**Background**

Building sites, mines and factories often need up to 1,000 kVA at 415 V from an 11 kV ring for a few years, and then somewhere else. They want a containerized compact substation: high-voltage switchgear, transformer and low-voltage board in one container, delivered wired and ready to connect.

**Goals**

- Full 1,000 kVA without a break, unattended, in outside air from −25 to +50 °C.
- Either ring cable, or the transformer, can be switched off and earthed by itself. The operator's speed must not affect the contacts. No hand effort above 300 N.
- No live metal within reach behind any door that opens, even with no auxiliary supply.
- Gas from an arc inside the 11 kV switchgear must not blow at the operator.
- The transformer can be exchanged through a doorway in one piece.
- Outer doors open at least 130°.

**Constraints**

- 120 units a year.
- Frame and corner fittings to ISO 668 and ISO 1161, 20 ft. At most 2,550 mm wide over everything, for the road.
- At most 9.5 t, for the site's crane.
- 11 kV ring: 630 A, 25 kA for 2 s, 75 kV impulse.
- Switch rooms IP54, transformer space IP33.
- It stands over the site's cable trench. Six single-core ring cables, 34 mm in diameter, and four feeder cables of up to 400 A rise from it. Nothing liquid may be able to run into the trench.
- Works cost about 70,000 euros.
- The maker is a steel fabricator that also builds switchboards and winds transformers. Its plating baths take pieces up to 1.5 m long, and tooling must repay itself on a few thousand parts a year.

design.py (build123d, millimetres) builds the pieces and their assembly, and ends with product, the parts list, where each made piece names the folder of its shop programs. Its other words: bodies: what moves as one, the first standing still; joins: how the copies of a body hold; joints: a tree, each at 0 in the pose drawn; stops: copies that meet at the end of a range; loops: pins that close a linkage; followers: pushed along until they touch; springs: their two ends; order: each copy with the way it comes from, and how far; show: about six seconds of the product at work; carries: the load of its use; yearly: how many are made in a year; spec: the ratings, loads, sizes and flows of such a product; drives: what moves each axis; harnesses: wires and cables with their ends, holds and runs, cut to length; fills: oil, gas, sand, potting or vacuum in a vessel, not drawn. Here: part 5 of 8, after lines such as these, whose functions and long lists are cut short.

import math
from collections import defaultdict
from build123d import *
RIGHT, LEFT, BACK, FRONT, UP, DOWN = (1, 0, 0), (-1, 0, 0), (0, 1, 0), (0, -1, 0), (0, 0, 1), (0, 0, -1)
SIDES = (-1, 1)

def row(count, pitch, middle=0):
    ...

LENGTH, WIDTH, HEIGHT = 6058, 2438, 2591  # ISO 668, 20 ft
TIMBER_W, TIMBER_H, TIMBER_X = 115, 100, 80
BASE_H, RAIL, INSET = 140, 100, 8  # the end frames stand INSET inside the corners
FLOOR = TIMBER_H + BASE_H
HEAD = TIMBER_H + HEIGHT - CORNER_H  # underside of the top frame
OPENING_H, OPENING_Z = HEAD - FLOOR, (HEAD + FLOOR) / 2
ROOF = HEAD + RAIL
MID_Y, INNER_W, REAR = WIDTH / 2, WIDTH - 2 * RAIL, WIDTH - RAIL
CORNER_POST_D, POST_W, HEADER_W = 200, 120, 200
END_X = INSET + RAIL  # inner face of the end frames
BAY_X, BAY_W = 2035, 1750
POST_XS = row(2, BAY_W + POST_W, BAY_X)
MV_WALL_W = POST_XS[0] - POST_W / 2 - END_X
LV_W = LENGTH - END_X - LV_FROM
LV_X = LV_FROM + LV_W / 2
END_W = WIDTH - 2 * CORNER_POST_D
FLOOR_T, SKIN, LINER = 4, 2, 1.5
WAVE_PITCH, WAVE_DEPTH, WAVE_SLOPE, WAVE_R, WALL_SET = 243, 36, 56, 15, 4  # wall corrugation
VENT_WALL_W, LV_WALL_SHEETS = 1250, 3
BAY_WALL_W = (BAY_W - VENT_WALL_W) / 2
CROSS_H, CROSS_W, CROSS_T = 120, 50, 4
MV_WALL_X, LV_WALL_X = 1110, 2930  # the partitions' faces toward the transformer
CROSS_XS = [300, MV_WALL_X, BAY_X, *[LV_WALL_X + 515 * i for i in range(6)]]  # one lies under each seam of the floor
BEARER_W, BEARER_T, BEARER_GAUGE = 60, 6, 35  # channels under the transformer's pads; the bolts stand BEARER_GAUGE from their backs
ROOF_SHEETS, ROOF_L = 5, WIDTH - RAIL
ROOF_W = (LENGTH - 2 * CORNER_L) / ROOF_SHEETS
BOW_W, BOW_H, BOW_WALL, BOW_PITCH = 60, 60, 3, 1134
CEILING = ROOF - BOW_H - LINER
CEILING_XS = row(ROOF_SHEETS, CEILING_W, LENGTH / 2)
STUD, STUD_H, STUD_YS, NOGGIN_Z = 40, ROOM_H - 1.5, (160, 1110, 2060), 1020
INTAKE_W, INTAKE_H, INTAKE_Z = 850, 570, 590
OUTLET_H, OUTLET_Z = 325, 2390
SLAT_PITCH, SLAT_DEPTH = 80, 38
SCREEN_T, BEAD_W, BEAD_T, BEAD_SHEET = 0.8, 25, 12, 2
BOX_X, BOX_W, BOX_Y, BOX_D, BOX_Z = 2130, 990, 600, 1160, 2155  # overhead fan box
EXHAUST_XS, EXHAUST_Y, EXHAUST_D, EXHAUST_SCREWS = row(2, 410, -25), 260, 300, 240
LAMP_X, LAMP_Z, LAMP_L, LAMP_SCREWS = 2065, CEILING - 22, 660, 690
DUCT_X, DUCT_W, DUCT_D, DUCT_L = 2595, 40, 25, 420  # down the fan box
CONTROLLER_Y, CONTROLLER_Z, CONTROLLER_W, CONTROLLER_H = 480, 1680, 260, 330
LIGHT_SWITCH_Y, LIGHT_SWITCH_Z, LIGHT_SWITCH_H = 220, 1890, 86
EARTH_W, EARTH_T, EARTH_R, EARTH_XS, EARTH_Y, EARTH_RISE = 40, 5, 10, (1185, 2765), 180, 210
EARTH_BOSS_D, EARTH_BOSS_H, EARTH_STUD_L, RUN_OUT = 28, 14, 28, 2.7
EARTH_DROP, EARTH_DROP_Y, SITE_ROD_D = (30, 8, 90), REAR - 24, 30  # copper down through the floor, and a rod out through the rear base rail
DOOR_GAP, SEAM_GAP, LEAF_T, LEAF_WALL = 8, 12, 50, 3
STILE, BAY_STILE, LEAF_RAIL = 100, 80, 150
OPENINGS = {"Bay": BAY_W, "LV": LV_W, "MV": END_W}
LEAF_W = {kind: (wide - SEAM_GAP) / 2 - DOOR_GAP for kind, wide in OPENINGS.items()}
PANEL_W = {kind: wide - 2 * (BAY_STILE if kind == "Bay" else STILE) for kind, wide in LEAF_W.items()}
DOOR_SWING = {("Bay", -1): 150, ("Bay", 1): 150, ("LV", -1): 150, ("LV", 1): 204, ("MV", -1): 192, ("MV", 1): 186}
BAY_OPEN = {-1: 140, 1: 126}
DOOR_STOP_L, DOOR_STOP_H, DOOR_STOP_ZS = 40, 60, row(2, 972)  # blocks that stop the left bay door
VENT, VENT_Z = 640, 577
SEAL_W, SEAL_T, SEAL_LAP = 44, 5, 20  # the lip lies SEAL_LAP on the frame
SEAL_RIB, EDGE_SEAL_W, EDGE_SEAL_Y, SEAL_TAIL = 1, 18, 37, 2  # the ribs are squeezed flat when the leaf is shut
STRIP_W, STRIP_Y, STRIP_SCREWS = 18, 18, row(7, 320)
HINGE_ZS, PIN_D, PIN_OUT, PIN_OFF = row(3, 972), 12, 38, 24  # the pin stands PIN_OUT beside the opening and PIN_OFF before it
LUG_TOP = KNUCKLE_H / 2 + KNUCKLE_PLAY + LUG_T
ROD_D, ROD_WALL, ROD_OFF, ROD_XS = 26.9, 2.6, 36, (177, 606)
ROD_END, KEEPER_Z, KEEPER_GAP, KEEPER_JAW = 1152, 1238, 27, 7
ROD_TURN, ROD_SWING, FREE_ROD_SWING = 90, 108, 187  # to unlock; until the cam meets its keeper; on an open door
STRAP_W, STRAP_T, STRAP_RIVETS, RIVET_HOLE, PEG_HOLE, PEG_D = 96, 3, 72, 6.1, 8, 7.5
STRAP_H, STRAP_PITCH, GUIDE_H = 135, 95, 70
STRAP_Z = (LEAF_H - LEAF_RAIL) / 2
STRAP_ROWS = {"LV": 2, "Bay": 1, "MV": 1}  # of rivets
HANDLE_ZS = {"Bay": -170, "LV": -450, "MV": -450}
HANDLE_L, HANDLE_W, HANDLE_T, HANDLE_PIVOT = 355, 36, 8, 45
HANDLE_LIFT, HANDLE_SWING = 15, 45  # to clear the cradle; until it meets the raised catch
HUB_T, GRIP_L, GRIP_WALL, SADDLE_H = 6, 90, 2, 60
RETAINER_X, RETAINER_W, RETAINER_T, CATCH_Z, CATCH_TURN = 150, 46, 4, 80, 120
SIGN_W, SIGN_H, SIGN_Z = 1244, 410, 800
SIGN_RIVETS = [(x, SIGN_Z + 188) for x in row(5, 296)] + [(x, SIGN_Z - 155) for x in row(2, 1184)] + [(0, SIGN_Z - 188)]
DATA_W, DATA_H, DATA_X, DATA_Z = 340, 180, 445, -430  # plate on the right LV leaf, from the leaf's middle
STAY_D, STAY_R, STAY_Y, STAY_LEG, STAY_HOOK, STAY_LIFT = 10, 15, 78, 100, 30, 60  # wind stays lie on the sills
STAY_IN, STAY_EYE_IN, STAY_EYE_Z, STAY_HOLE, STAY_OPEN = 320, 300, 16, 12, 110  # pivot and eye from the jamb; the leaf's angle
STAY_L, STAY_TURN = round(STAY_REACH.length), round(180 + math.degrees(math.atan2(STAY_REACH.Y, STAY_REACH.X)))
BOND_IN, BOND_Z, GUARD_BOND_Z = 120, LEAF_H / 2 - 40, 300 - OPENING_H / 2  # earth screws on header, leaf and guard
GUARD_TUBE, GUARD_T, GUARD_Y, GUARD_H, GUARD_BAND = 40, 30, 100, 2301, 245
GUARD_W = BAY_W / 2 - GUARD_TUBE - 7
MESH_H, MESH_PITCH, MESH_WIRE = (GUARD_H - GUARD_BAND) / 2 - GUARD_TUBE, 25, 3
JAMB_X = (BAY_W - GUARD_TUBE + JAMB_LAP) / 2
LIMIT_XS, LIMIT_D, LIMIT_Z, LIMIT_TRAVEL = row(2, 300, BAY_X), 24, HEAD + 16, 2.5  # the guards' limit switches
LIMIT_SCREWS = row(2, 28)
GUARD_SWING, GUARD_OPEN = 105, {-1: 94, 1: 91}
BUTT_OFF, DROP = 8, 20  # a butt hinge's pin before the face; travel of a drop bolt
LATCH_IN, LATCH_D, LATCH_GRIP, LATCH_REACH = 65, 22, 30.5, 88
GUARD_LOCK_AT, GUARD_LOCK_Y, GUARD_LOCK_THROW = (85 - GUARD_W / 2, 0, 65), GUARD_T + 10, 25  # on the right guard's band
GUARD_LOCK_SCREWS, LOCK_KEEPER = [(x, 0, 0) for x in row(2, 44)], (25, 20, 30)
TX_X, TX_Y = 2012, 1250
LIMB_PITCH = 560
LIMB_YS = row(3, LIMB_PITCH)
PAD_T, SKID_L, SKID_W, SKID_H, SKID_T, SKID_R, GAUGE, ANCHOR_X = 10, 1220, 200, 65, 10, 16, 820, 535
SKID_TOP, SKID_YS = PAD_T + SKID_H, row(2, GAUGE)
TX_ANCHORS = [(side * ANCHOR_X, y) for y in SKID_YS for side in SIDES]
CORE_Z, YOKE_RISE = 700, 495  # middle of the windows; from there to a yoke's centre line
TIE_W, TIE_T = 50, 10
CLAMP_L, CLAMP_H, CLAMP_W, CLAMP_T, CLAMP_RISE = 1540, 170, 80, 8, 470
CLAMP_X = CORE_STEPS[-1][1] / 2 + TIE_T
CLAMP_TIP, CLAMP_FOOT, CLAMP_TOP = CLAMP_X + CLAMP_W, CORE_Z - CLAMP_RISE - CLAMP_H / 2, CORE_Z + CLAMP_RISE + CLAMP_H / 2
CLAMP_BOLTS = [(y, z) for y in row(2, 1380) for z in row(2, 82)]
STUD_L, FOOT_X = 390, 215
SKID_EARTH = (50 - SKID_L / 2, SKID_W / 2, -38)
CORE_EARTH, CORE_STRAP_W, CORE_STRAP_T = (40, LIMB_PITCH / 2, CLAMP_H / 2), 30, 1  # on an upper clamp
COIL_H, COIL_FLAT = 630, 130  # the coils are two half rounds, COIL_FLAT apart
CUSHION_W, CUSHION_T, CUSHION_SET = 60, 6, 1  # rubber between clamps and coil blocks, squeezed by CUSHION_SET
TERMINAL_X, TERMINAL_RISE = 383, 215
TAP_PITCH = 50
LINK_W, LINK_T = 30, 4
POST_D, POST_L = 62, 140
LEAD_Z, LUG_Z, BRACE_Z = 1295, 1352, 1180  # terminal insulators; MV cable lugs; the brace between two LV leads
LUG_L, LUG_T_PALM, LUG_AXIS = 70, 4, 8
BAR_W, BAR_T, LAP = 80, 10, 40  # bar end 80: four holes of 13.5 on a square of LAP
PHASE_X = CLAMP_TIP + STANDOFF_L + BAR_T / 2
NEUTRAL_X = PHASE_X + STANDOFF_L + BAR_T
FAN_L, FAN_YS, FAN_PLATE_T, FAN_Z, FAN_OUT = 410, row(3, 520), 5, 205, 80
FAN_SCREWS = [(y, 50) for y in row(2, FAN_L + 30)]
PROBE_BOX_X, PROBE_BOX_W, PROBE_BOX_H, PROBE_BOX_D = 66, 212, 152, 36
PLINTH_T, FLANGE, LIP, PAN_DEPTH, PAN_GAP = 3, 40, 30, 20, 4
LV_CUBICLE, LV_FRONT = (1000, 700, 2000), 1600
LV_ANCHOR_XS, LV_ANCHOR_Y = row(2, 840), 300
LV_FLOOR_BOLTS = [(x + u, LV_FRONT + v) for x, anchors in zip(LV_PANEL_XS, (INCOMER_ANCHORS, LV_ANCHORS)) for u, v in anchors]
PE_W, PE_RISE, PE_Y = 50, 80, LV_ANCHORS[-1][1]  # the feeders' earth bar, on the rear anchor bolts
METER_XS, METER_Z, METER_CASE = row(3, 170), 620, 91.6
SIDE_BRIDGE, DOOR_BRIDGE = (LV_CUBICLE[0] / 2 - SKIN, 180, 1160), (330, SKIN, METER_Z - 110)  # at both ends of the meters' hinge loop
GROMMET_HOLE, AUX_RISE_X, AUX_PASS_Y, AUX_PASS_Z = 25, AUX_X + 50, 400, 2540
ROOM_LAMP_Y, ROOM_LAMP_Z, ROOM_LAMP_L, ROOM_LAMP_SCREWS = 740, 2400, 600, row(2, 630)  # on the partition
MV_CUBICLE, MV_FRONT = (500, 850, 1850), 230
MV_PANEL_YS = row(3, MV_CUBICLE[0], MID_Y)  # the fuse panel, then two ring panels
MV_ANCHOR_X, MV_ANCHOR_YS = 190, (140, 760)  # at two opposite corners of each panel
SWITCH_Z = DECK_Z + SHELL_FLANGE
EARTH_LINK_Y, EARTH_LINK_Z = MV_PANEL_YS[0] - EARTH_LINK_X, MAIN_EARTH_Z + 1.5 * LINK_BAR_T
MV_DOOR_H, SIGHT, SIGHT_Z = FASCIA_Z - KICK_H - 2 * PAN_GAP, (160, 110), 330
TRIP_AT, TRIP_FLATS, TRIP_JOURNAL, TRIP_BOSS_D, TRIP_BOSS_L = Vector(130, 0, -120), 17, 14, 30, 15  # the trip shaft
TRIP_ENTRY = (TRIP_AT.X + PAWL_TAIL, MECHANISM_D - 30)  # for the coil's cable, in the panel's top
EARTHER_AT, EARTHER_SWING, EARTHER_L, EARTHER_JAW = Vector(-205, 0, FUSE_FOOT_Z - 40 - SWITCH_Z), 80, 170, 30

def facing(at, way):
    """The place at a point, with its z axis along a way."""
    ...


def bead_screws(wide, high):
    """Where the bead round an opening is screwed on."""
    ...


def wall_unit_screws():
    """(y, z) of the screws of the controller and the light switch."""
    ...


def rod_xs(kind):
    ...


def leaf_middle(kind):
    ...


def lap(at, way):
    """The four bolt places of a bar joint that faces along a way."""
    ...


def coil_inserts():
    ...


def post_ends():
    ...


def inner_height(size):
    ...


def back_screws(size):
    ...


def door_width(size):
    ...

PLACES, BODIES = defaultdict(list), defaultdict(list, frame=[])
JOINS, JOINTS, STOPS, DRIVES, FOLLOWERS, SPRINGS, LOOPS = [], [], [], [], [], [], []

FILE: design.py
class Unit:
    """A sub-assembly that is built in a frame of its own."""

    def __init__(self, name, frame=Location(), body="frame", steps=None):
        self.name, self.frame, self.body, self.steps = name, frame, body, [] if steps is None else steps

    def at(self, place, body=None):
        """The same unit, worked on from another origin."""
        return Unit(self.name, self.frame * place, body or self.body, self.steps)

    def point(self, at):
        return [round(v, 3) for v in (self.frame * Pos(at)).position]

    def way(self, way):
        return [round(v, 6) for v in (self.frame * Pos(way)).position - self.frame.position]

    def copy(self, piece, place=Location(), body=None, **joins):
        PLACES[piece].append(self.frame * place)
        name = f"{piece}-{len(PLACES[piece])}"
        BODIES[body or self.body].append(name)
        join(name, **joins)
        return name

    def step(self, names, way, travel=300, **more):
        """way: where the copies come from, or a list of moves from their place outward."""
        route = {"path": [self.way(move) for move in way]} if isinstance(way, list) else {"from": self.way(way), "travel": travel}
        self.steps.append({"put": list(names), **(route if self.steps else {}), **more})

    def aside(self, name, place=Location(), body=None):
        """A new unit that is built apart and then taken into this one."""
        return Unit(name, self.frame * place, body or self.body)

    def put(self, piece, places, way=UP, travel=300, body=None, **joins):
        """Fits one copy, or a list of them in one step."""
        many = isinstance(places, list)
        names = [self.copy(piece, place, body, **joins) for place in (places if many else [places])]
        self.step(names, way, travel)
        return names if many else names[0]

    def swing(self, piece, places, at, axis, way, **joins):
        """Fits what is larger than the doorways: it is carried in aslant, and swung home about an edge."""
        names = [self.copy(piece, place, **joins) for place in places]
        self.step(names, way, turn={"at": self.point(at), "axis": self.way(axis), "angle": 20})
        return names

    def take(self, unit, way, travel=300, **more):
        self.steps.append({"group": unit.name, "steps": unit.steps})
        self.step(["@" + unit.name], way, travel, **more)

    def fasten(self, piece, points, way, travel=40, then=()):
        """Screws, nuts or rivets that bear at the points and come from one side. then: the further way out."""
        return self.put(piece, [facing(p, way) for p in points], [Vector(way) * travel, *then] if then else way, travel)

    def bolt(self, d, length, points, way, grip, then=()):
        """Bolts whose heads bear at the points, and their nuts."""
        self.fasten(f"Bolt M{d}x{length}", points, way, length + 2, then)
        self.fasten(f"Nut M{d}", [Vector(p) - Vector(way) * grip for p in points], -Vector(way), length - grip + 2, then)

    def joint(self, name, at, axis, limits=None, kind="hinge", on=None, **more):
        """A joint, named like the body that it moves."""
        JOINTS.append({"name": name, "type": kind, "on": on or self.body, "moves": name, "at": self.point(at), "axis": self.way(axis),
                       **({"range": list(limits)} if limits else {}), **{k: v for k, v in more.items() if v}})


def join(name, **joins):
    for kind, others in joins.items():
        JOINS.extend([name, other, kind] for other in ([others] if isinstance(others, str) else others))


def seam(names):
    """Welds each to the next, watertight over their whole length."""
    for before, name in zip(names, names[1:]):
        join(name, weld=before)


def copies(piece, shape):
    return [place * shape for place in PLACES[piece]]


def flip(side):
    """Turns a piece that is alike above and below over to the left hand."""
    return Rot(0, 90 - 90 * side, 0)


def turn(side):
    """Turns a piece end for end on the floor, for the left side."""
    return Rot(0, 0, 90 - 90 * side)


def made(material, finish, **more):
    return {"material": material, "finish": finish, **more}


def bought(name, material, finish, grams, **more):
    return {"bought": name, "material": material, "finish": finish, "grams": grams, **more}


def threads(d, points, way, depth, male=False, pitch=None):
    pitch = pitch or {4: 0.7, 5: 0.8, 6: 1, 8: 1.25, 10: 1.5, 12: 1.75, 16: 2}[d]
    return [{"male": male, "d": d, "pitch": pitch, "from": list(p), "to": list(Vector(p) + Vector(way) * depth)} for p in points]


S235, S355, DC01, DX51D = "mild steel S235", "structural steel S355", "steel DC01", "galvanised steel DX51D"
COPPER, EPOXY = "copper ETP", "cast epoxy"
GREEN, GREY, BLUE, RED = "#026634 paint", "#c2c2c4 paint", "#0a3f8f paint", "#cc0a10 plastic"
ZINC, BLACK, RUBBER = "zinc steel", "black plastic", "black rubber"
UPRIGHT = Rot(90, 0, 0)  # stands a punched sheet up, with its forms toward -y


def fit_screen(unit, kind, wide, high):
    """A screen and its bead on the face y = 0."""
    unit.put(f"{kind} screen", Location(), BACK, 40)
    unit.put(f"{kind} bead", Pos(0, SCREEN_T, 0), BACK, 40)
    unit.fasten("Long sheet screw", [(x, SCREEN_T + BEAD_T, z) for x, z in bead_screws(wide, high)], BACK)


def fit_frame(shop):
    """The MIG-welded frame and floor. Gives the posts, sill and header of each side's openings."""
    corners = [("A", Pos(0, 0)), ("B", Pos(LENGTH, 0)), ("B", Pos(0, WIDTH) * turn(-1)), ("A", Pos(LENGTH, WIDTH) * turn(-1))]
    side_ys, end_xs = row(2, WIDTH - RAIL, MID_Y), row(2, LENGTH - 2 * INSET - RAIL, LENGTH / 2)
    rails = [shop.put("Front base rail", Pos(LENGTH / 2, side_ys[0], FLOOR - BASE_H / 2))]
    joists = shop.at(Pos(0, MID_Y, FLOOR - FLOOR_T - CROSS_H / 2))
    cross = joists.put("Cross member", [Pos(x - CROSS_W / 2, 0) for x in CROSS_XS], weld=rails[0])
    bearers = joists.put("Bearer", [Pos(TX_X + side * ANCHOR_X - BEARER_GAUGE, 0) for side in SIDES], weld=rails[0])
    rails.append(shop.put("Base rail", Pos(LENGTH / 2, side_ys[1], FLOOR - BASE_H / 2), BACK, weld=cross + bearers))
    feet = [shop.put(f"Foot corner {hand}", Pos(0, 0, TIMBER_H) * at, weld=rails[i // 2]) for i, (hand, at) in enumerate(corners)]
    sills = [shop.put(("MV sill", "End sill")[i], Pos(x, MID_Y, FLOOR - BASE_H / 2), weld=feet[i::2]) for i, x in enumerate(end_xs)]
    plates = (("MV floor", [sills[0], *cross[:2]]), ("Bay floor", cross[1:4] + bearers), ("LV floor", [*cross[3:], sills[1]]))
    seam([shop.put(piece, Pos(0, 0, FLOOR), weld=rails + under) for piece, under in plates])
    shop.put("Site earth", facing((EARTH_XS[1], WIDTH, FLOOR - BASE_H / 2), BACK), BACK, braze=rails[1])
    shop.put("MV anchor bar", [Pos(MV_FRONT + y, MID_Y, FLOOR - FLOOR_T) * turn(side) for side, y in zip(SIDES, MV_ANCHOR_YS)], DOWN, 130,
             weld="MV floor-1")
    shop.put("LV anchor bar", [Pos(x, LV_FRONT + LV_ANCHOR_Y, FLOOR - FLOOR_T) for x, y in LV_FLOOR_BOLTS[::2]], DOWN, 130, weld="LV floor-1")
    post_places = [Pos(x, y, OPENING_Z) for y in row(2, WIDTH - CORNER_POST_D, MID_Y) for x in end_xs]
    posts = [shop.put("Corner post", at, weld=foot) for at, foot in zip(post_places, feet)]
    bay_posts = [shop.put("Bay post", [Pos(x, y, OPENING_Z) for x in POST_XS], weld=rail) for y, rail in zip(side_ys, rails)]
    heads = [shop.put(f"Top corner {hand}", Pos(0, 0, HEAD) * at, weld=post) for (hand, at), post in zip(corners, posts)]
    tops = [shop.put(("Front top rail", "Top rail")[i], Pos(LENGTH / 2, y, HEAD + RAIL / 2), weld=heads[2 * i:2 * i + 2] + bay_posts[i])
            for i, y in enumerate(side_ys)]
    headers = [shop.put(("MV header", "End header")[i], Pos(x, MID_Y, HEAD + RAIL / 2), weld=heads[i::2])
               for i, x in enumerate(row(2, LENGTH - 2 * INSET - HEADER_W, LENGTH / 2))]
    return {"front": ([posts[0], *bay_posts[0], posts[1]], rails[0], tops[0]), "rear": ([posts[2], *bay_posts[1], posts[3]], rails[1], tops[1]),
            "left": ([posts[2], posts[0]], sills[0], headers[0]), "right": ([posts[1], posts[3]], sills[1], headers[1])}


def fit_walls(shop, sides):
    """Walls and roof; then insulation, partitions and liners."""
    tops = [sides["front"][2], sides["rear"][2]]
    mv_x, trough = END_X + MV_WALL_W / 2, WALL_SET + WAVE_DEPTH
    walls = [("MV", Pos(mv_x, 0), "front", [0]), ("MV", Pos(mv_x, WIDTH) * turn(-1), "rear", [0]),
             ("Bay", Pos(BAY_X, WIDTH) * turn(-1), "rear", row(2, BAY_W - BAY_WALL_W)),
             ("LV", Pos(LV_X, WIDTH) * turn(-1), "rear", row(LV_WALL_SHEETS, LV_W / LV_WALL_SHEETS)),
             ("End", Pos(LENGTH - INSET, MID_Y) * Rot(0, 0, 90), "right", row(2, END_W / 2))]
    sheets = [[shop.at(at).put(f"{kind} wall", Pos(x, 0, OPENING_Z), FRONT, weld=sides[side][1:]) for x in xs] for kind, at, side, xs in walls]
    bay = shop.at(walls[2][1])
    vent = bay.put("Vent wall", Pos(0, trough, OPENING_Z) * UPRIGHT, FRONT, weld=sides["rear"][1:])
    front, rear, right = (sides[side][0] for side in ("front", "rear", "right"))
    seam([front[0], *sheets[0], front[1]])
    seam([rear[3], *sheets[3], rear[2], sheets[2][0], vent, sheets[2][1], rear[1], *sheets[1], rear[0]])
    seam([right[0], *sheets[4], right[1]])
    bay.put("Intake sleeve", Pos(0, 0, INTAKE_Z), BACK, weld=vent)
    bows = shop.put("Roof bow", [Pos(x, MID_Y, ROOF - BOW_H / 2) for x in row(ROOF_SHEETS - 1, BOW_PITCH, LENGTH / 2)], weld=tops)
    beams = [sides["left"][2], *bows, sides["right"][2]]  # a bow backs each seam of the roof
    roof = [shop.put("Roof sheet", Pos(x, MID_Y, ROOF), weld=tops + beams[i:i + 2]) for i, x in enumerate(row(ROOF_SHEETS, ROOF_W, LENGTH / 2))]
    seam(roof)
    for corner, sheet in zip(("A-1", "B-2", "B-1", "A-2"), (roof[0], roof[0], roof[-1], roof[-1])):
        join("Top corner " + corner, weld=sheet)

    # The bare shell is now blasted and primed, inside and out. Only then does the wool go in, behind galvanised, stitch-welded sheets.
    out = (0, -WIDTH - 100, 0)
    for (kind, at, side, xs), row_of_sheets in zip(walls, sheets):
        shop.at(at).put(f"{kind} wool", Pos(0, (RAIL + trough) / 2, OPENING_Z), BACK, glue=row_of_sheets)
    for i, (x, wool_x) in enumerate(zip(CEILING_XS, row(ROOF_SHEETS, BOW_PITCH, LENGTH / 2))):
        panel = shop.aside(f"ceiling {i + 1}")
        ceiling = panel.put("Ceiling", Pos(x, MID_Y, CEILING + LINER / 2), weld=tops + bows[max(i - 1, 0):i + 1])
        panel.put("Roof wool", Pos(wool_x, MID_Y, ROOF - BOW_H / 2), glue=ceiling)
        shop.take(panel, [(0, 0, -600), (BAY_X - x, 0, 0), out])
    partitions = shop.swing("MV partition", [Pos(MV_WALL_X, 0, FLOOR)], (MV_WALL_X, MID_Y, FLOOR), BACK, [(200, 0, 20), out],
                            weld=["Bay floor-1", front[1], rear[1]])  # the partitions tie the open side's posts to the rear wall
    shop.swing("Bay liner", [Pos(BAY_X, REAR - LINER / 2, FLOOR) * turn(-1)], (BAY_X, REAR - LINER, FLOOR), RIGHT, [(LV_X - BAY_X, -100, 20), out],
               weld=[tops[1], "Bay floor-1"])
    partitions += shop.swing("LV partition", [Pos(LV_WALL_X, 0, FLOOR)], (LV_WALL_X + SKIN, MID_Y, FLOOR), BACK, [(200, 0, 20), out],
                             weld=["LV floor-1", front[2], rear[2]])
    liner_x = (END_X + MV_WALL_X - SKIN) / 2
    shop.put("MV liner", Pos(liner_x, RAIL + LINER / 2, OPENING_Z), BACK, weld=[front[1], "MV floor-1"])
    shop.put("MV liner", Pos(liner_x, REAR - LINER / 2, OPENING_Z), FRONT, weld=[rear[1], "MV floor-1"])
    shop.swing("LV liner", [Pos((LV_WALL_X + SKIN + LENGTH - END_X) / 2, REAR - LINER / 2, OPENING_Z)], (LV_WALL_X + SKIN, REAR - LINER, FLOOR), DOWN,
               [(140, 0, 0), out], weld=[*rear[2:], "LV floor-1"])
    shop.put("End liner", Pos(LENGTH - END_X - LINER / 2, MID_Y, OPENING_Z) * Rot(0, 0, 90), LEFT, weld=right)
    studs = [shop.swing("Wall stud", [Pos(x + STUD / 2, y, FLOOR + STUD_H / 2) for y in STUD_YS], (x + STUD, MID_Y, FLOOR), BACK, [(200, 0, 20), out],
                        weld=sheet) for sheet, x in zip(partitions, (MV_WALL_X, LV_WALL_X + SKIN))]
    for i in range(len(STUD_YS) - 1):
        shop.put("Noggin", [Pos(MV_WALL_X + STUD / 2, sum(STUD_YS[i:i + 2]) / 2, z) for z in (FLOOR + STUD / 2, NOGGIN_Z)], RIGHT, weld=studs[0][i:i + 2])


def fit_bay_steelwork(shop, sides):
    """Louvres, fan box, jambs, thresholds and earth strips: all that is welded or brazed into the bay before painting."""
    duct = Unit("exhaust duct", Pos(BOX_X, WIDTH, OUTLET_Z) * turn(-1))
    halves = [duct.put("Exhaust duct", flip(1), weld="Vent wall-1")]
    halves.append(duct.put("Exhaust duct", flip(-1), weld=["Vent wall-1", *halves]))
    for z in row(OUTLET_H // SLAT_PITCH, SLAT_PITCH):
        duct.put("Rear slat", Pos(0, 0, z), FRONT, weld=halves[z > 0])
    shop.take(duct, BACK, 800)
    box = Unit("fan box", Pos(BOX_X, BOX_Y, BOX_Z))
    trough = box.put("Fan box", Location(), weld=["Ceiling-2", *halves])
    box.put("Outlet guard", Pos(0, BOX_D - LINER, OUTLET_Z - BOX_Z), FRONT, weld=trough)
    for side in SIDES:
        box.put("Fan box end", Pos(side * (BOX_W - LINER) / 2, BOX_D / 2, (CEILING - BOX_Z) / 2), (side, 0, 0), weld=trough)
    shop.take(box, [(0, 0, -500), (0, -2000, 0)])
    for side, post in zip(SIDES, sides["front"][0][1:3]):
        shop.put("Guard jamb", Pos(BAY_X + side * JAMB_X, GUARD_Y + GUARD_T / 2, OPENING_Z), [(-side * 100, 0, 0), (0, -400, 0)], weld=post)
    for z, rail in ((FLOOR + SKIN / 2, sides["front"][1]), (HEAD - SKIN / 2, sides["front"][2])):
        shop.put("Threshold", Pos(BAY_X, RAIL / 2 + 5, z), FRONT, weld=rail)
    way_in = [(60, 0, 100), (0, -WIDTH, 0)]
    drop = shop.put("Earth drop", Pos(EARTH_XS[1], EARTH_DROP_Y, FLOOR - EARTH_DROP[2] / 2), [(0, 0, 120), (0, -WIDTH, 0)], braze="Site earth-1")
    strips = shop.put("Earth strip", [Pos(x, EARTH_Y, FLOOR) for x in EARTH_XS], way_in, braze="Bay floor-1")
    join(strips[1], braze=drop)
    ties = [Pos(sum(EARTH_XS) / 2, y, FLOOR + EARTH_T / 2) for y in (REAR - 60, EARTH_Y + EARTH_W / 2)]
    shop.put("Earth tie", ties, [(0, 0, 100), (0, -WIDTH, 0)], braze=strips)
    for x, strip in zip(EARTH_XS, strips):
        shop.put("Earth stud", facing((x, REAR - LINER - EARTH_T, FLOOR + EARTH_RISE - 25), FRONT), way_in, braze=strip)
    shop.put("Earth stud", Pos(EARTH_XS[1], EARTH_Y + 25, FLOOR + EARTH_T), way_in, braze=strips[1])
    for x, y, strip in zip(EARTH_XS, (EARTH_LINK_Y, LV_FRONT + PE_Y), strips):
        shop.put("Earth boss", Pos(x, y, FLOOR + EARTH_T), way_in, braze=strip)
    for stud in PLACES["Earth stud"]:
        shop.at(stud).fasten("Nut M12", [(0, 0, EARTH_BOSS_H + LUG_T_PALM)], UP)


def fit_bay_services(shop):
    for i, x in enumerate(EXHAUST_XS, 1):
        name, fan = f"exhaust fan {i}", shop.at(Pos(BOX_X + x, BOX_Y + EXHAUST_Y, BOX_Z))
        pair = [fan.copy("Exhaust fan case"), fan.copy("Exhaust fan rotor", body=name)]
        fan.step(pair, DOWN, 150)
        fan.fasten("Sheet screw", [(u, v, -2) for u in row(2, EXHAUST_SCREWS) for v in row(2, EXHAUST_SCREWS)], DOWN)
        fan.joint(name, (0, 0, 50), UP)
        DRIVES.append({"joint": name, "by": pair, "rated": 0.5, "peak": 0.9, "speed": 2500 * 6, "brake": False})
    shop.put("Lamp", Pos(LAMP_X, BOX_Y, LAMP_Z), DOWN)
    shop.fasten("Sheet screw", [(x, BOX_Y - 2, LAMP_Z) for x in row(2, LAMP_SCREWS, LAMP_X)], FRONT)
    shop.put("Cable duct", Pos(DUCT_X, BOX_Y - DUCT_D / 2, BOX_Z + DUCT_L / 2), [(0, -30, 0), (0, 0, -200), (0, -700, 0)], glue="Fan box-1")
    shop.put("Grommet", facing((LV_WALL_X + SKIN, AUX_PASS_Y, AUX_PASS_Z), RIGHT), [(50, 0, 0), (0, 0, -200), (200, 0, 0), (0, -600, 0)])
    shop.put("Small grommet", facing((MV_WALL_X, MV_PANEL_YS[0] - TRIP_ENTRY[0], AUX_PASS_Z), RIGHT), [(200, 0, 0), (0, 0, -200), (0, -700, 0)])
    aisle = shop.at(Pos(LV_WALL_X + SKIN, ROOM_LAMP_Y, ROOM_LAMP_Z))
    aisle.put("Room lamp", Location(), [(200, 0, 0), (0, -1200, 0)])
    aisle.fasten("Sheet screw", [(2, y, 0) for y in ROOM_LAMP_SCREWS], RIGHT, 200)
    shop.put("Controller", Pos(LV_WALL_X, CONTROLLER_Y, CONTROLLER_Z), LEFT)
    shop.put("Light switch", Pos(LV_WALL_X, LIGHT_SWITCH_Y, LIGHT_SWITCH_Z), LEFT)
    shop.fasten("Sheet screw", [(LV_WALL_X - 2, y, z) for y, z in wall_unit_screws()], LEFT)
    for side, x in zip(SIDES, LIMIT_XS):
        name, seat = f"{HANDS[side]} limit switch", shop.at(Pos(x, RAIL, LIMIT_Z))
        seat.step([seat.copy("Limit switch"), seat.copy("Limit plunger", body=name)], DOWN, 100)
        seat.fasten("Screw M4x30", [(u, LIMIT_D, 0) for u in LIMIT_SCREWS], BACK, 40, [(0, 0, -100), (0, -400, 0)])
        seat.joint(name, (0, LIMIT_D / 2, -10), UP, (0, 2 * LIMIT_TRAVEL), "slide")


HANDS = {-1: "left", 1: "right"}


def swung(pin, angle):
    """A turn about an upright pin."""
    return Pos(pin) * Rot(0, 0, angle) * Pos(pin).inverse()


def fit_lock(leaf, kind, side, x, name):
    """One rod with its cams, bearings, handle and catch."""
    rod, handle, catch = (f"{name} {part}" for part in ("rod", "handle", "catch"))
    z, handle_y = HANDLE_ZS[kind], (HUB_T + HANDLE_T) / 2
    retainer_x, rivet_zs = x + side * RETAINER_X, row(STRAP_ROWS[kind], STRAP_PITCH, STRAP_Z)
    cradle = leaf.put("Handle retainer", Pos(retainer_x, 0, z), FRONT, 100)
    leaf.fasten("Rivet 6x6", [(retainer_x, -RETAINER_T, z)], FRONT)
    leaf.put("Rod saddle", [Pos(x, 0, v) for v in (-STRAP_Z, 0, STRAP_Z)], FRONT, 100)

    gear = leaf.aside(rod, Pos(x, -ROD_OFF, 0), rod)
    tube = gear.put("Lock rod", Location())
    for end in SIDES:
        gear.put("Lock cam", turn(side) * Rot(90 - 90 * end, 0, 0) * Pos(0, 0, ROD_END), (0, 0, end), weld=tube)
    gear.put("Handle hub", Pos(0, 0, z) * turn(side), (side, 0, 0), weld=tube)
    leaf.take(gear, FRONT, 100, turn={"at": gear.point((0, 0, 0)), "axis": [0, 0, -side], "angle": ROD_TURN})
    leaf.put("Rod strap" if kind == "LV" else "Rod bracket", [Pos(x, 0, end * STRAP_Z) for end in SIDES], FRONT, 100)
    leaf.put("Rod guide", Pos(x, 0, 0), FRONT, 100)
    leaf.fasten("Rivet 6x6", [(u, -STRAP_T, end * v) for u in row(2, STRAP_RIVETS, x) for end in SIDES for v in rivet_zs], FRONT)
    leaf.fasten("Rivet 6x5", [(u, -STRAP_T, 0) for u in row(2, STRAP_RIVETS, x)], FRONT)

    hub = leaf.at(Pos(x, -ROD_OFF, z), rod)
    lever = hub.put("Lock handle", Pos(side * HANDLE_PIVOT, handle_y, 0) * flip(side), [(0, 0, 70), (side * 30, -60, 0), (0, 0, 2000)], body=handle)
    hub.put("Handle grip", Pos(side * HANDLE_L, handle_y, 0) * flip(side), (side, 0, 0), 100, body=handle, glue=lever)
    hub.fasten("Rivet 10x14", [(side * HANDLE_PIVOT, -HUB_T / 2, 0)], FRONT)
    leaf.put("Handle catch", Pos(retainer_x, 0, z + CATCH_Z), FRONT, 100, body=catch)
    leaf.fasten("Rivet 6x10", [(retainer_x, -2 * RETAINER_T, z + CATCH_Z)], FRONT)

    leaf.joint(catch, (retainer_x, -RETAINER_T, z + CATCH_Z), (0, side, 0), holds_by="hand")
    leaf.joint(rod, (x, -ROD_OFF, 0), (0, 0, -side), (0, FREE_ROD_SWING if kind == "Bay" else ROD_SWING),
               after={catch: CATCH_TURN, handle: HANDLE_LIFT})
    hub.joint(handle, (side * HANDLE_PIVOT, handle_y, 0), (0, -side, 0), (0, HANDLE_SWING), after={catch: CATCH_TURN}, holds_by="hand")
    STOPS.append({"joint": handle, "at": 0, "between": [lever, cradle]})


def unlocked(kind, side):
    """The moves that free a leaf."""
    moves = (("catch", CATCH_TURN), ("handle", HANDLE_LIFT), ("rod", ROD_TURN))
    return {f"{kind} {HANDS[side]} {i + 1} {part}": angle for i in range(len(rod_xs(kind))) for part, angle in moves}


def opened(kind):
    return {**unlocked(kind, 1), f"{kind} right door": 150, **unlocked(kind, -1), f"{kind} left door": 150}


def build_leaf(leaf, kind, side):
    """Welds and primes a leaf, lines it, then fits its screens, plates and seals."""
    wide, jamb, vented = LEAF_W[kind], OPENINGS[kind] / 2, kind == "Bay"
    middle = leaf.at(Pos(side * leaf_middle(kind), 0, 0))
    stile, stile_x = "Bay stile" if vented else "Door stile", side * (wide + PANEL_W[kind]) / 4
    hinge_stile = middle.put(stile, Pos(stile_x, LEAF_T / 2, 0))
    rails = middle.put(f"{kind} door rail", [Pos(0, LEAF_T / 2, end * STRAP_Z) * flip(side) for end in SIDES], FRONT, weld=hinge_stile)
    lock_stile = middle.put("Bay meeting stile" if vented and side > 0 else stile, Pos(-stile_x, LEAF_T / 2, 0), FRONT, weld=rails)
    stiles = [hinge_stile, lock_stile]
    skin = middle.put(f"{kind} skin {HANDS[side]}", Pos(0, SKIN, 0) * UPRIGHT if vented else Location(), FRONT, weld=stiles)
    leaf.put("Hinge blade", [Pos(side * (jamb + PIN_OUT), -PIN_OFF, z) * flip(side) for z in HINGE_ZS], FRONT, weld=hinge_stile)
    if (kind, side) == ("Bay", -1):
        leaf.put("Leaf stop", [Pos(-jamb - PIN_OUT, 0, z) for z in DOOR_STOP_ZS], FRONT, weld=hinge_stile)
    if side > 0:
        leaf.put("Overlap plate", Location(), FRONT, weld=lock_stile)
    if not vented:
        middle.put(f"{kind} door wool", Location(), BACK, glue=skin)
    liner = middle.put(f"{kind} door liner", Pos(0, LEAF_T + LINER / 2, 0) * turn(side), BACK, weld=stiles)
    if not vented:
        leaf.put("Stay eye", Pos(side * (jamb - STAY_EYE_IN), STAY_Y, STAY_EYE_Z - OPENING_H / 2), BACK, weld=liner)
    if side > 0:
        edge = leaf.at(Pos(SEAM_GAP / 2, 0, 0))
        leaf.put("Upright seal", flip(-1), LEFT, glue=lock_stile)
        edge.put("Bay edge seal" if vented else "Edge seal", Location(), LEFT, glue=lock_stile)
        if vented:
            edge.put("Seal strip", Pos(-SEAL_TAIL, STRIP_Y, 0), LEFT)
            edge.fasten("Screw M5x10", [(-SEAL_TAIL - LINER, STRIP_Y, z) for z in STRIP_SCREWS], LEFT)
    seal_x, seal_z = (jamb + SEAL_LAP - SEAL_W / 2) / 2, OPENING_H / 2 + SEAL_LAP - SEAL_W / 2
    seals = [leaf.put(f"{kind} cross seal", Pos(side * seal_x, 0, end * seal_z) * Rot(0, -90 * end, 0), FRONT, glue=rail)
             for end, rail in zip(SIDES, rails)]
    if vented:
        for end in SIDES:
            fit_screen(middle.at(Pos(0, LEAF_T + LINER, end * VENT_Z)), "Door", VENT, VENT)
    if kind == "LV":
        middle.put("Sign plate", Pos(0, 0, SIGN_Z), FRONT)
        middle.fasten("Rivet 6x4", [(x, -SKIN, z) for x, z in SIGN_RIVETS], FRONT)
        if side > 0:
            middle.put("Data plate", Pos(DATA_X, 0, DATA_Z), FRONT, glue=skin)
    return hinge_stile, seals


def earth_screw(unit, piece, at, way, out):
    """Fits the screw for one end of an earth bond, and gives that end."""
    screw, = unit.fasten(piece, [at], way, 25)
    size = piece.split()[1].split("x")[0] if "Bolt" in piece else "M5"
    return {"on": screw, "by": f"ring {size}", "at": unit.point(at), "out": unit.way(out), "row": unit.way(way)}


def fit_stay(opening, kind, side, sill):
    name, at = f"{kind} {HANDS[side]} stay", (side * (OPENINGS[kind] / 2 - STAY_IN), STAY_Y, -OPENING_H / 2)
    stay = opening.put("Door stay", Pos(at) * turn(side), UP, STAY_LEG + 20, body=name)
    first = {**SHUT_GUARDS, **SHUT_BAY} if kind == "LV" else {}
    opening.joint(name, at, UP, kind="turn-slide", range={"slide": [0, STAY_LIFT], "turn": sorted((0, side * STAY_TURN))}, lifts_off=True,
                  holds_by="hand", after={**first, **opened(kind), name + ".slide": STAY_LIFT})
    STOPS.append({"joint": name + ".slide", "at": 0, "between": [stay, sill]})

def door_frames(sides):
    """Each opening's frame, with its left and right post, its sill and its header."""
    posts, sill, header = sides["front"]
    return {"MV": (Pos(INSET, MID_Y, OPENING_Z) * Rot(0, 0, -90), *sides["left"]),
            "LV": (Pos(LV_X, 0, OPENING_Z), posts[2:], sill, header), "Bay": (Pos(BAY_X, 0, OPENING_Z), posts[1:3], sill, header)}


def fit_door_steelwork(shop, sides):
    """Hinge lugs and keepers."""
    for kind, (frame, posts, sill, header) in door_frames(sides).items():
        opening = shop.at(frame)
        for side, post in zip(SIDES, posts):
            LUGS[kind, side] = opening.put("Hinge lug", [Pos(side * (OPENINGS[kind] / 2 + PIN_OUT), -PIN_OFF, z) for z in HINGE_ZS], FRONT, weld=post)
            if (kind, side) == ("Bay", -1):
                opening.put("Post stop", [Pos(-OPENINGS[kind] / 2 - PIN_OUT, 0, z) * flip(-1) for z in DOOR_STOP_ZS], FRONT, weld=post)
            for end, rail in zip(SIDES, (sill, header)):
                opening.put("Cam keeper", [Pos(side * x, 0, end * KEEPER_Z) * flip(side) for x in rod_xs(kind)], FRONT, weld=rail)
    shop.put("Bolt keeper", Pos(BAY_X, GUARD_Y - 15, FLOOR + SKIN), FRONT, weld="Threshold-1")


def hang_doors(shop, sides):
    for kind, (frame, posts, sill, header) in door_frames(sides).items():
        opening, names = shop.at(frame), {side: f"{kind} {HANDS[side]} door" for side in SIDES}
        pins = {side: (side * (OPENINGS[kind] / 2 + PIN_OUT), -PIN_OFF, 0) for side in SIDES}
        drawn = BAY_OPEN if kind == "Bay" else dict.fromkeys(SIDES, 0)
        for side, name in names.items():
            swing = swung(pins[side], side * drawn[side])
            leaf = opening.aside(name, swing, name)
            stile, seals = build_leaf(leaf, kind, side)
            if kind != "Bay":
                jamb = OPENINGS[kind] / 2
                fit_stay(opening, kind, side, sill)
                BONDS[name] = (earth_screw(opening, "Bolt M6x12", (side * (jamb - BOND_IN), STAY_Y, OPENING_H / 2), DOWN, BACK),
                               opening.point((side * (jamb - 140), 85, OPENING_H / 2 - 200)),
                               earth_screw(leaf, "Bolt M6x12", (side * (jamb - DOOR_GAP - STILE / 2), LEAF_T + LINER, BOND_Z), BACK, DOWN))
            opening.take(leaf, FRONT)
            past_leaf = (side * 2000 if drawn[side] else 0, -1000, 0)
            for z, lug in zip(HINGE_ZS, LUGS[kind, side]):  # each pin's head is tacked to its lug
                opening.put("Hinge pin", Pos(pins[side]) * Pos(0, 0, z + LUG_TOP), [(0, 0, 110), past_leaf], weld=lug)
            hung = opening.at(swing, name)
            hung.put("Upright seal", Pos(side * (OPENINGS[kind] / 2 + SEAL_LAP - SEAL_W / 2), 0, 0) * flip(side), UP, HEIGHT, glue=stile)
            for i, x in enumerate(rod_xs(kind), 1):
                fit_lock(hung, kind, side, side * x, f"{kind} {HANDS[side]} {i}")
            STOPS.append({"joint": name, "at": -drawn[side], "between": [seals[1], header]})
            if (kind, side) == ("Bay", -1):
                STOPS.extend({"joint": name, "at": DOOR_SWING[kind, side] - drawn[side], "between": [f"Leaf stop-{i}", f"Post stop-{i}"]}
                             for i in (1, 2))
        for side, name in names.items():
            first = dict(SHUT_GUARDS) if kind == "Bay" else {}
            if (kind, side) == ("LV", -1):  # it shares its post with a bay door
                first = {**SHUT_GUARDS, **SHUT_BAY}
            if kind != "Bay" and side < 0:  # the right leaf laps the left one
                first.update({**unlocked(kind, 1), names[1]: 90})
            opening.joint(name, pins[side], (0, 0, side), (-drawn[side], DOOR_SWING[kind, side] - drawn[side]),
                          after={**first, **unlocked(kind, side)})


def fit_latch(door, at, name, side=1):
    """A quarter-turn latch whose tongue points away from the hinge side."""
    latch = door.at(Pos(at) * flip(side) * Rot(90, 0, 0))
    pair = [latch.copy("Latch body"), latch.copy("Latch knob", body=name)]
    latch.step(pair, UP, 60)
    latch.fasten("Latch nut", [(0, 0, -SKIN)], DOWN)
    turning = latch.at(Pos(0, 0, -LATCH_GRIP), name)
    turning.put("Latch tongue", Location(), DOWN, 30)
    turning.fasten("Bolt M6x12", [(0, 0, -4)], DOWN)
    latch.joint(name, (0, 0, 0), (0, 0, side), (0, 90), holds_by=pair)


def hang_on_butts(frame, door, pin, zs, side, post, leaf):
    """Welds butt hinges to a post, and the door to them."""
    moving = []
    for z in zs:
        place = Pos(pin) * Pos(0, 0, z) * flip(-side)
        moving.append(door.copy("Butt hinge moving", place))
        frame.step([frame.copy("Butt hinge fixed", place, weld=post), moving[-1]], FRONT, 100)
    join(leaf, weld=moving)


def fit_guard_lock(seat):
    pair = [seat.copy("Guard lock case"), seat.copy("Guard lock bolt", body="guard lock")]
    seat.step(pair, BACK, 80)
    seat.fasten("Screw M5x10", [(x, -SKIN, z) for x, y, z in GUARD_LOCK_SCREWS], FRONT)
    seat.joint("guard lock", (0, GUARD_LOCK_Y - SKIN, 0), LEFT, (0, GUARD_LOCK_THROW), "slide", holds_by=pair, after=SHUT_GUARDS)


def hang_guards(shop):
    opening = shop.at(Pos(BAY_X, GUARD_Y, OPENING_Z))
    for side, jamb in zip(SIDES, ("Guard jamb-1", "Guard jamb-2")):
        name, pin = f"{HANDS[side]} guard", (side * (BAY_W / 2 - GUARD_TUBE - 2), -BUTT_OFF, 0)
        guard = opening.aside(name, swung(pin, side * GUARD_OPEN[side]), name)
        middle = guard.at(Pos(side * (3 + GUARD_W / 2), 0, 0))
        stile_x = side * (GUARD_W - GUARD_TUBE) / 2
        hinge_stile = middle.put("Guard hinge stile", Pos(stile_x, GUARD_T / 2, 0))
        rails = middle.put("Guard rail", [Pos(0, GUARD_T / 2, z) for z in row(2, GUARD_H - GUARD_TUBE)], FRONT, weld=hinge_stile)
        lock_stile = middle.put("Guard stile", Pos(-stile_x, GUARD_T / 2, 0), FRONT, weld=rails)
        middle.put("Guard latch band" if side > 0 else "Guard band", Location(), FRONT, weld=[hinge_stile, lock_stile])
        middle.put("Guard mesh", [Pos(0, 8, z) for z in row(2, GUARD_BAND + MESH_H)], FRONT, weld=[hinge_stile, lock_stile])
        opening.joint(name, pin, (0, 0, side), (-GUARD_OPEN[side], GUARD_SWING - GUARD_OPEN[side]))
        bolt, foot = f"{HANDS[side]} drop bolt", middle.at(Pos(-stile_x, 0, -GUARD_H / 2))
        pair = [foot.copy("Drop bolt case", weld=lock_stile), foot.copy("Drop bolt", body=bolt)]
        foot.step(pair, FRONT, 60)
        foot.joint(bolt, (0, -15, 80), DOWN, (0, DROP), "slide", holds_by=pair)
        STOPS.extend({"joint": bolt, "at": at, "between": pair[::-1]} for at in (0, DROP))
        hang_on_butts(opening, guard, pin, row(3, 900), side, jamb, hinge_stile)
        if side > 0:
            fit_latch(middle, (LATCH_IN - GUARD_W / 2, 0, 0), "guard latch")
            fit_guard_lock(middle.at(Pos(GUARD_LOCK_AT) * Pos(0, SKIN)))
        else:
            middle.put("Lock keeper", Pos((GUARD_W - LOCK_KEEPER[0]) / 2, GUARD_LOCK_Y, GUARD_LOCK_AT[2]), BACK, weld=lock_stile)
        BONDS[name] = (earth_screw(opening, "Sheet screw", (side * JAMB_X, GUARD_T, GUARD_BOND_Z), BACK, DOWN),
                       opening.point((side * (JAMB_X - 60), GUARD_T + 10, GUARD_BOND_Z - 130)),
                       earth_screw(middle, "Sheet screw", (stile_x, GUARD_T, GUARD_BOND_Z), BACK, DOWN))
        FOLLOWERS.append({"joint": f"{HANDS[side]} limit switch", "between": [f"Limit plunger-{SIDES.index(side) + 1}", rails[1]], "toward": -1})
        opening.take(guard, FRONT, 1200)


LUGS, BONDS, EARTHS, SCREENS, BRAID = {}, {}, {}, [], {}
SHUT_GUARDS = {f"{HANDS[side]} guard": -GUARD_OPEN[side] for side in SIDES}
SHUT_BAY = {f"Bay {HANDS[side]} door": -BAY_OPEN[side] for side in SIDES}


def bolt_lap(unit, at, way, plate=True, then=()):
    """Four bolts from a side into a bar joint whose outer face lies at the point."""
    if plate:
        unit.fasten("Pressure plate", [Vector(at) - Vector(way) * 2 * BAR_T], -Vector(way), 15, then)
    unit.fasten("Bar bolt", lap(at, way), way, 130)


def cast_post(unit, place):
    """A post insulator, cast aside."""
    post = unit.aside(f"post {len(PLACES['Post insulator']) + 1}", place)
    inserts = post.put("Post insert", post_ends())
    post.put("Post insulator", Location(), overmould=inserts)
    return post


def weld_clamp(tx, side, end):
    """A clamp with its fan plates, or with its eyes and brackets."""
    clamp = tx.aside(f"{HANDS[side]} clamp {end}", turn(side))
    beam = clamp.put("Upper clamp" if end > 0 else "Lower clamp", Pos(CLAMP_X, 0, CORE_Z + end * CLAMP_RISE))
    if end < 0:
        clamp.put("Fan plate", Pos(CLAMP_TIP, 0, FAN_Z), RIGHT, weld=beam)
    else:
        clamp.put("Lifting eye", [Pos(CLAMP_X + 25, y, CLAMP_TOP) for y in row(2, 1380)], weld=beam)
        clamp.put("Insulator bracket", Pos(CLAMP_TIP, 0, CLAMP_TOP), weld=beam)
    if end > 0 and side > 0:
        clamp.put("Probe box bar", Pos(PROBE_BOX_X, -CLAMP_L / 2, CORE_Z + CLAMP_RISE), FRONT, weld=beam)
    clamp.put("Coil cushion", Pos(CLAMP_TIP - CUSHION_W / 2, 0, CORE_Z + end * (CLAMP_RISE - (CLAMP_H + CUSHION_T) / 2)), (0, 0, -end), glue=beam)
    return clamp


def clamp_yoke(tx, end):
    z, web = CORE_Z + end * CLAMP_RISE, CLAMP_X + CLAMP_T
    for side in SIDES:
        tx.take(weld_clamp(tx, side, end), UP, 1200)
        tx.fasten("Bolt M12x16", [(side * web, y, z) for y in LIMB_YS], (side, 0, 0), 20)
    tx.fasten("Clamp stud", [(STUD_L / 2, y, z + v) for y, v in CLAMP_BOLTS], RIGHT, 500)
    for side in SIDES:
        tx.fasten("Nut M16", [(side * web, y, z + v) for y, v in CLAMP_BOLTS], (side, 0, 0))


def block_places(y, end):
    """Four blocks at one end of a coil."""
    return [Pos(0, y, CORE_Z) * Rot(90 + 90 * end, 0, 0) * turn(side) * Pos(COIL_FLAT / 2, 0, -COIL_H / 2) * Rot(0, 0, angle) for side in SIDES
            for angle in (-45, 45)]


def fit_coils(tx, phase, y):
    """Blocks, MV coil, barrier and LV coil on one limb; the blocks are bedded in silicone."""
    middle = Pos(0, y, CORE_Z)
    feet = tx.put("Coil block", block_places(y, -1), UP, 1000)
    mv = tx.aside(f"MV coil {phase}", middle)
    inserts = [mv.put("MV winding", Location())]
    for kind, places in coil_inserts().items():
        inserts += mv.fasten(f"{kind} insert", places, LEFT)
    casting = mv.put("MV casting", Location(), UP, 700, overmould=inserts)
    mv.put("Tap link", Pos(-TERMINAL_X, 0, 0), LEFT)
    mv.fasten("Bolt M8x16", [(-TERMINAL_X - LINK_T, u, 0) for u in row(2, TAP_PITCH)], LEFT)
    tx.take(mv, UP, 1000)
    tx.put("Barrier", middle, UP, 1000)
    lv = tx.aside(f"LV coil {phase}")
    foil = lv.put("LV coil", middle)
    for piece in ("Neutral lead", "Phase lead"):
        lv.put(piece, Pos(0, y, 0), UP, 1000, weld=foil)
    tx.take(lv, UP, 1000)
    join(casting, glue=feet + tx.put("Coil block", block_places(y, 1), UP, 400))


def build_transformer(shop):
    tx = shop.aside("transformer", Pos(TX_X, TX_Y, FLOOR))
    for y, skid in zip(SKID_YS, tx.put("Skid", [Pos(0, y, SKID_TOP) for y in SKID_YS])):
        tx.put("Clamp foot", [Pos(side * FOOT_X, y, CLAMP_FOOT) for side in SIDES], weld=skid)
        tx.put("Skid sleeve", [Pos(side * ANCHOR_X, y, PAD_T) for side in SIDES], DOWN, weld=skid)
        tx.put("Yoke pad", Pos(0, y, SKID_TOP), glue=skid)
    yoke = tx.put("Yoke", Pos(0, 0, CORE_Z - YOKE_RISE))  # the core is bonded by its coat of resin
    limbs = tx.put("Outer limb", [turn(side) * Pos(0, LIMB_PITCH, CORE_Z) for side in SIDES], glue=yoke)
    limbs.insert(1, tx.put("Middle limb", Pos(0, 0, CORE_Z), glue=yoke))
    for y, limb in zip(LIMB_YS, limbs):  # banded on with resin-soaked glass tape
        tx.put("Tie plate", [Pos(side * (CLAMP_X - TIE_T / 2), y, CORE_Z) for side in SIDES], UP, 1200, glue=limb)
    clamp_yoke(tx, -1)
    tx.fasten("Bolt M12x30", [(side * FOOT_X, y, CLAMP_FOOT + CLAMP_T) for side in SIDES for y in SKID_YS], UP, 70)
    for phase, y in zip(PHASES, LIMB_YS):
        fit_coils(tx, phase, y)
    yoke = tx.put("Yoke", Pos(0, 0, CORE_Z + YOKE_RISE) * flip(-1), glue=limbs)
    clamp_yoke(tx, 1)
    strap = tx.at(Pos(CLAMP_X, 0, CORE_Z + CLAMP_RISE) * Pos(CORE_EARTH))
    strap.put("Core strap", Location(), solder=yoke)
    strap.fasten("Bolt M6x12", [(0, 0, CORE_STRAP_T)], UP)

    # MV side: delta links for Dyn11, risers on post insulators, cable lugs.
    for piece, upper, lower in (("Short delta link", 1, 0), ("Short delta link", 2, 1), ("Long delta link", 0, 2)):
        slope = (0, LIMB_YS[upper] - LIMB_YS[lower], 2 * TERMINAL_RISE)
        tx.put(piece, Plane((-TERMINAL_X, (LIMB_YS[upper] + LIMB_YS[lower]) / 2, CORE_Z), slope, LEFT).location, LEFT)
    face = -CLAMP_TIP - POST_L - LINK_T
    for phase, y in zip(PHASES, LIMB_YS):
        tx.take(cast_post(tx, facing((-CLAMP_TIP, y, LEAD_Z), LEFT)), LEFT)
        tx.put(f"MV riser {phase}", Pos(face + LINK_T, y, LEAD_Z), LEFT)
        tx.put("Cable lug", Plane((face, y, LUG_Z), UP, LEFT).location, LEFT)
    tx.fasten("Bolt M10x25", [(CLAMP_T - CLAMP_TIP, y, LEAD_Z) for y in LIMB_YS], RIGHT, 27)
    tx.fasten("Bolt M10x20", [(face, y, LEAD_Z) for y in LIMB_YS], LEFT)
    tx.fasten("Bolt M12x25", [(face, y, CORE_Z + TERMINAL_RISE) for y in LIMB_YS], LEFT)
    tx.fasten("Bolt M12x16", [(face + LINK_T, y, CORE_Z - TERMINAL_RISE) for y in LIMB_YS], LEFT)
    tx.bolt(12, 25, [(face - LUG_T_PALM, y, LUG_Z) for y in LIMB_YS], LEFT, LINK_T + LUG_T_PALM)

    # LV side: the leads are braced to the clamp and to each other.
    tx.put("Standoff", [facing((PHASE_X + BAR_T / 2, y, BRACE_Z), RIGHT) for y in LIMB_YS])
    tx.put("Standoff", [facing((CLAMP_TIP, y, LEAD_Z), RIGHT) for y in LIMB_YS])
    for x, z, way in ((CLAMP_TIP - CLAMP_T, LEAD_Z, LEFT), (PHASE_X + BAR_T / 2, LEAD_Z, RIGHT), (PHASE_X - BAR_T / 2, BRACE_Z, LEFT),
                      (NEUTRAL_X + BAR_T / 2, BRACE_Z, RIGHT)):
        tx.fasten("Bolt M10x25", [(x, y, z) for y in LIMB_YS], way, 27)

    for side in SIDES:
        for i, y in enumerate(FAN_YS, 1):
            name, fan = f"{HANDS[side]} coil fan {i}", tx.at(Pos(0, y, FAN_Z) * turn(side) * Pos(CLAMP_TIP + FAN_PLATE_T, 0, 0))
            pair = [fan.copy("Coil fan case"), fan.copy("Coil fan rotor", Pos(FAN_OUT, 0, 0), name)]
            fan.step(pair, RIGHT)
            fan.fasten("Bolt M6x12", [(2, u, v) for u, v in FAN_SCREWS], RIGHT, 14)
            fan.joint(name, (FAN_OUT, 0, 0), BACK)
            DRIVES.append({"joint": name, "by": pair, "rated": 0.3, "peak": 0.5, "speed": 1400 * 6, "brake": False})
    end = tx.at(Pos(PROBE_BOX_X, -CLAMP_L / 2, CORE_Z + CLAMP_RISE))
    box = end.put("Probe box", Pos(0, -5, 0), FRONT)
    end.fasten("Bolt M6x12", [(x, 0, 0) for x in row(2, 120)], BACK, 14)
    earth = Vector(SKID_EARTH) + Vector(0, SKID_YS[1], SKID_TOP)
    EARTHS["skid"] = earth_screw(tx, "Bolt M10x20", earth, BACK, LEFT)
    end.put("Rating plate", Pos(0, -5 - PROBE_BOX_D, 0), FRONT, glue=box)
    return tx


def fit_transformer(shop):
    seat = shop.at(Pos(TX_X, TX_Y, FLOOR))
    seat.put("Skid pad", [Pos(x, y) for x, y in TX_ANCHORS], UP, 100)
    shop.take(build_transformer(shop), [(0, 0, 60), (0, -2400, 0)])
    seat.fasten("Bolt M16x110", [(x, y, SKID_TOP) for x, y in TX_ANCHORS], UP, 112)
    seat.fasten("Nut M16", [(x, y, -FLOOR_T - BEARER_T) for x, y in TX_ANCHORS], DOWN, 40, [(BEARER_W, 0, 0), (0, 0, -CROSS_H)])


PHASES = ("L1", "L2", "L3")
YELLOW_SLEEVE, GREEN_SLEEVE, RED_SLEEVE = "#c9a514 plastic", "#12704f plastic", "#b5121b plastic"
SLEEVES = {"N": "#17479e plastic", "L1": YELLOW_SLEEVE, "L2": GREEN_SLEEVE, "L3": RED_SLEEVE}


BARS = ("N", *PHASES)


def weld_cubicle(unit, size, base, left, right):
    """Base and sides. A side that serves both hands is turned over."""
    middle = PLINTH_T + inner_height(size) / 2
    plinth = unit.put(base, Location())
    return plinth, [unit.put(piece, Pos(side * size[0] / 2, 0, middle) * flip(1 if piece.endswith("left") else side), weld=plinth)
                    for side, piece in zip(SIDES, (left, right))]


def weld_top(unit, size, piece, walls):
    unit.put(piece, Pos(0, size[1] / 2, size[2] - SKIN / 2), weld=walls)


def close_back(unit, size, piece):
    middle = PLINTH_T + inner_height(size) / 2
    if piece == "Fuse panel back":  # it carries the rear bearings of trip shaft and earther
        back = unit.aside("fuse panel back")
        sheet = back.put(piece, Pos(0, size[1], middle))
        back.put("Trip bearing", [facing(at + Vector(0, size[1] - SKIN, SWITCH_Z), FRONT) for at in (TRIP_AT, EARTHER_AT)], FRONT, solder=sheet)
        unit.take(back, BACK)
    else:
        unit.put(piece, Pos(0, size[1], middle), BACK)
    unit.fasten("Sheet screw", [(x, size[1], middle + z) for x in row(2, size[0] - 34) for z in back_screws(size)], BACK)


def hang_cubicle_door(unit, name, piece, size, z, high, wall, swing, first=None):
    frame, latch = unit.at(Pos(0, 0, z)), name + " latch"
    door, pin = frame.aside(name, body=name), (size[0] / 2 - FLANGE - PAN_GAP / 2, -BUTT_OFF, 0)
    leaf = door.put(piece, Location())
    if piece == "Incomer door":
        door.put("Tie bridge", Plane(DOOR_BRIDGE, RIGHT, BACK).location, BACK, weld=leaf)
        for x in METER_XS:
            meter = door.put("Meter", Pos(x, 0, METER_Z), FRONT)
            door.put("Meter clip", Pos(x, 0, METER_Z), BACK, clamp=meter)
    if piece == "MV panel door":
        door.put("Sight pane", Pos(0, SKIN + 3, SIGHT_Z), BACK, glue=leaf)
        door.put("Door hooks", Pos(0, 0, -z), BACK, weld=leaf)
    fit_latch(door, (LATCH_IN - door_width(size) / 2, 0, 0), latch)
    lip = frame.point((FLANGE - size[0] / 2, LIP, 0))  # the latch's tongue is hooked behind the lip first
    frame.take(door, [(30, 0, 0), (0, -200, 0)], turn={"at": lip, "axis": list(DOWN), "angle": 5})
    hinges = 3 if piece == "MV panel door" else 2
    hang_on_butts(frame, door, pin, row(hinges, (high - 300) / (hinges - 1)), 1, wall, leaf)
    frame.joint(name, pin, UP, (0, swing), after={**(first or {}), latch: 90})
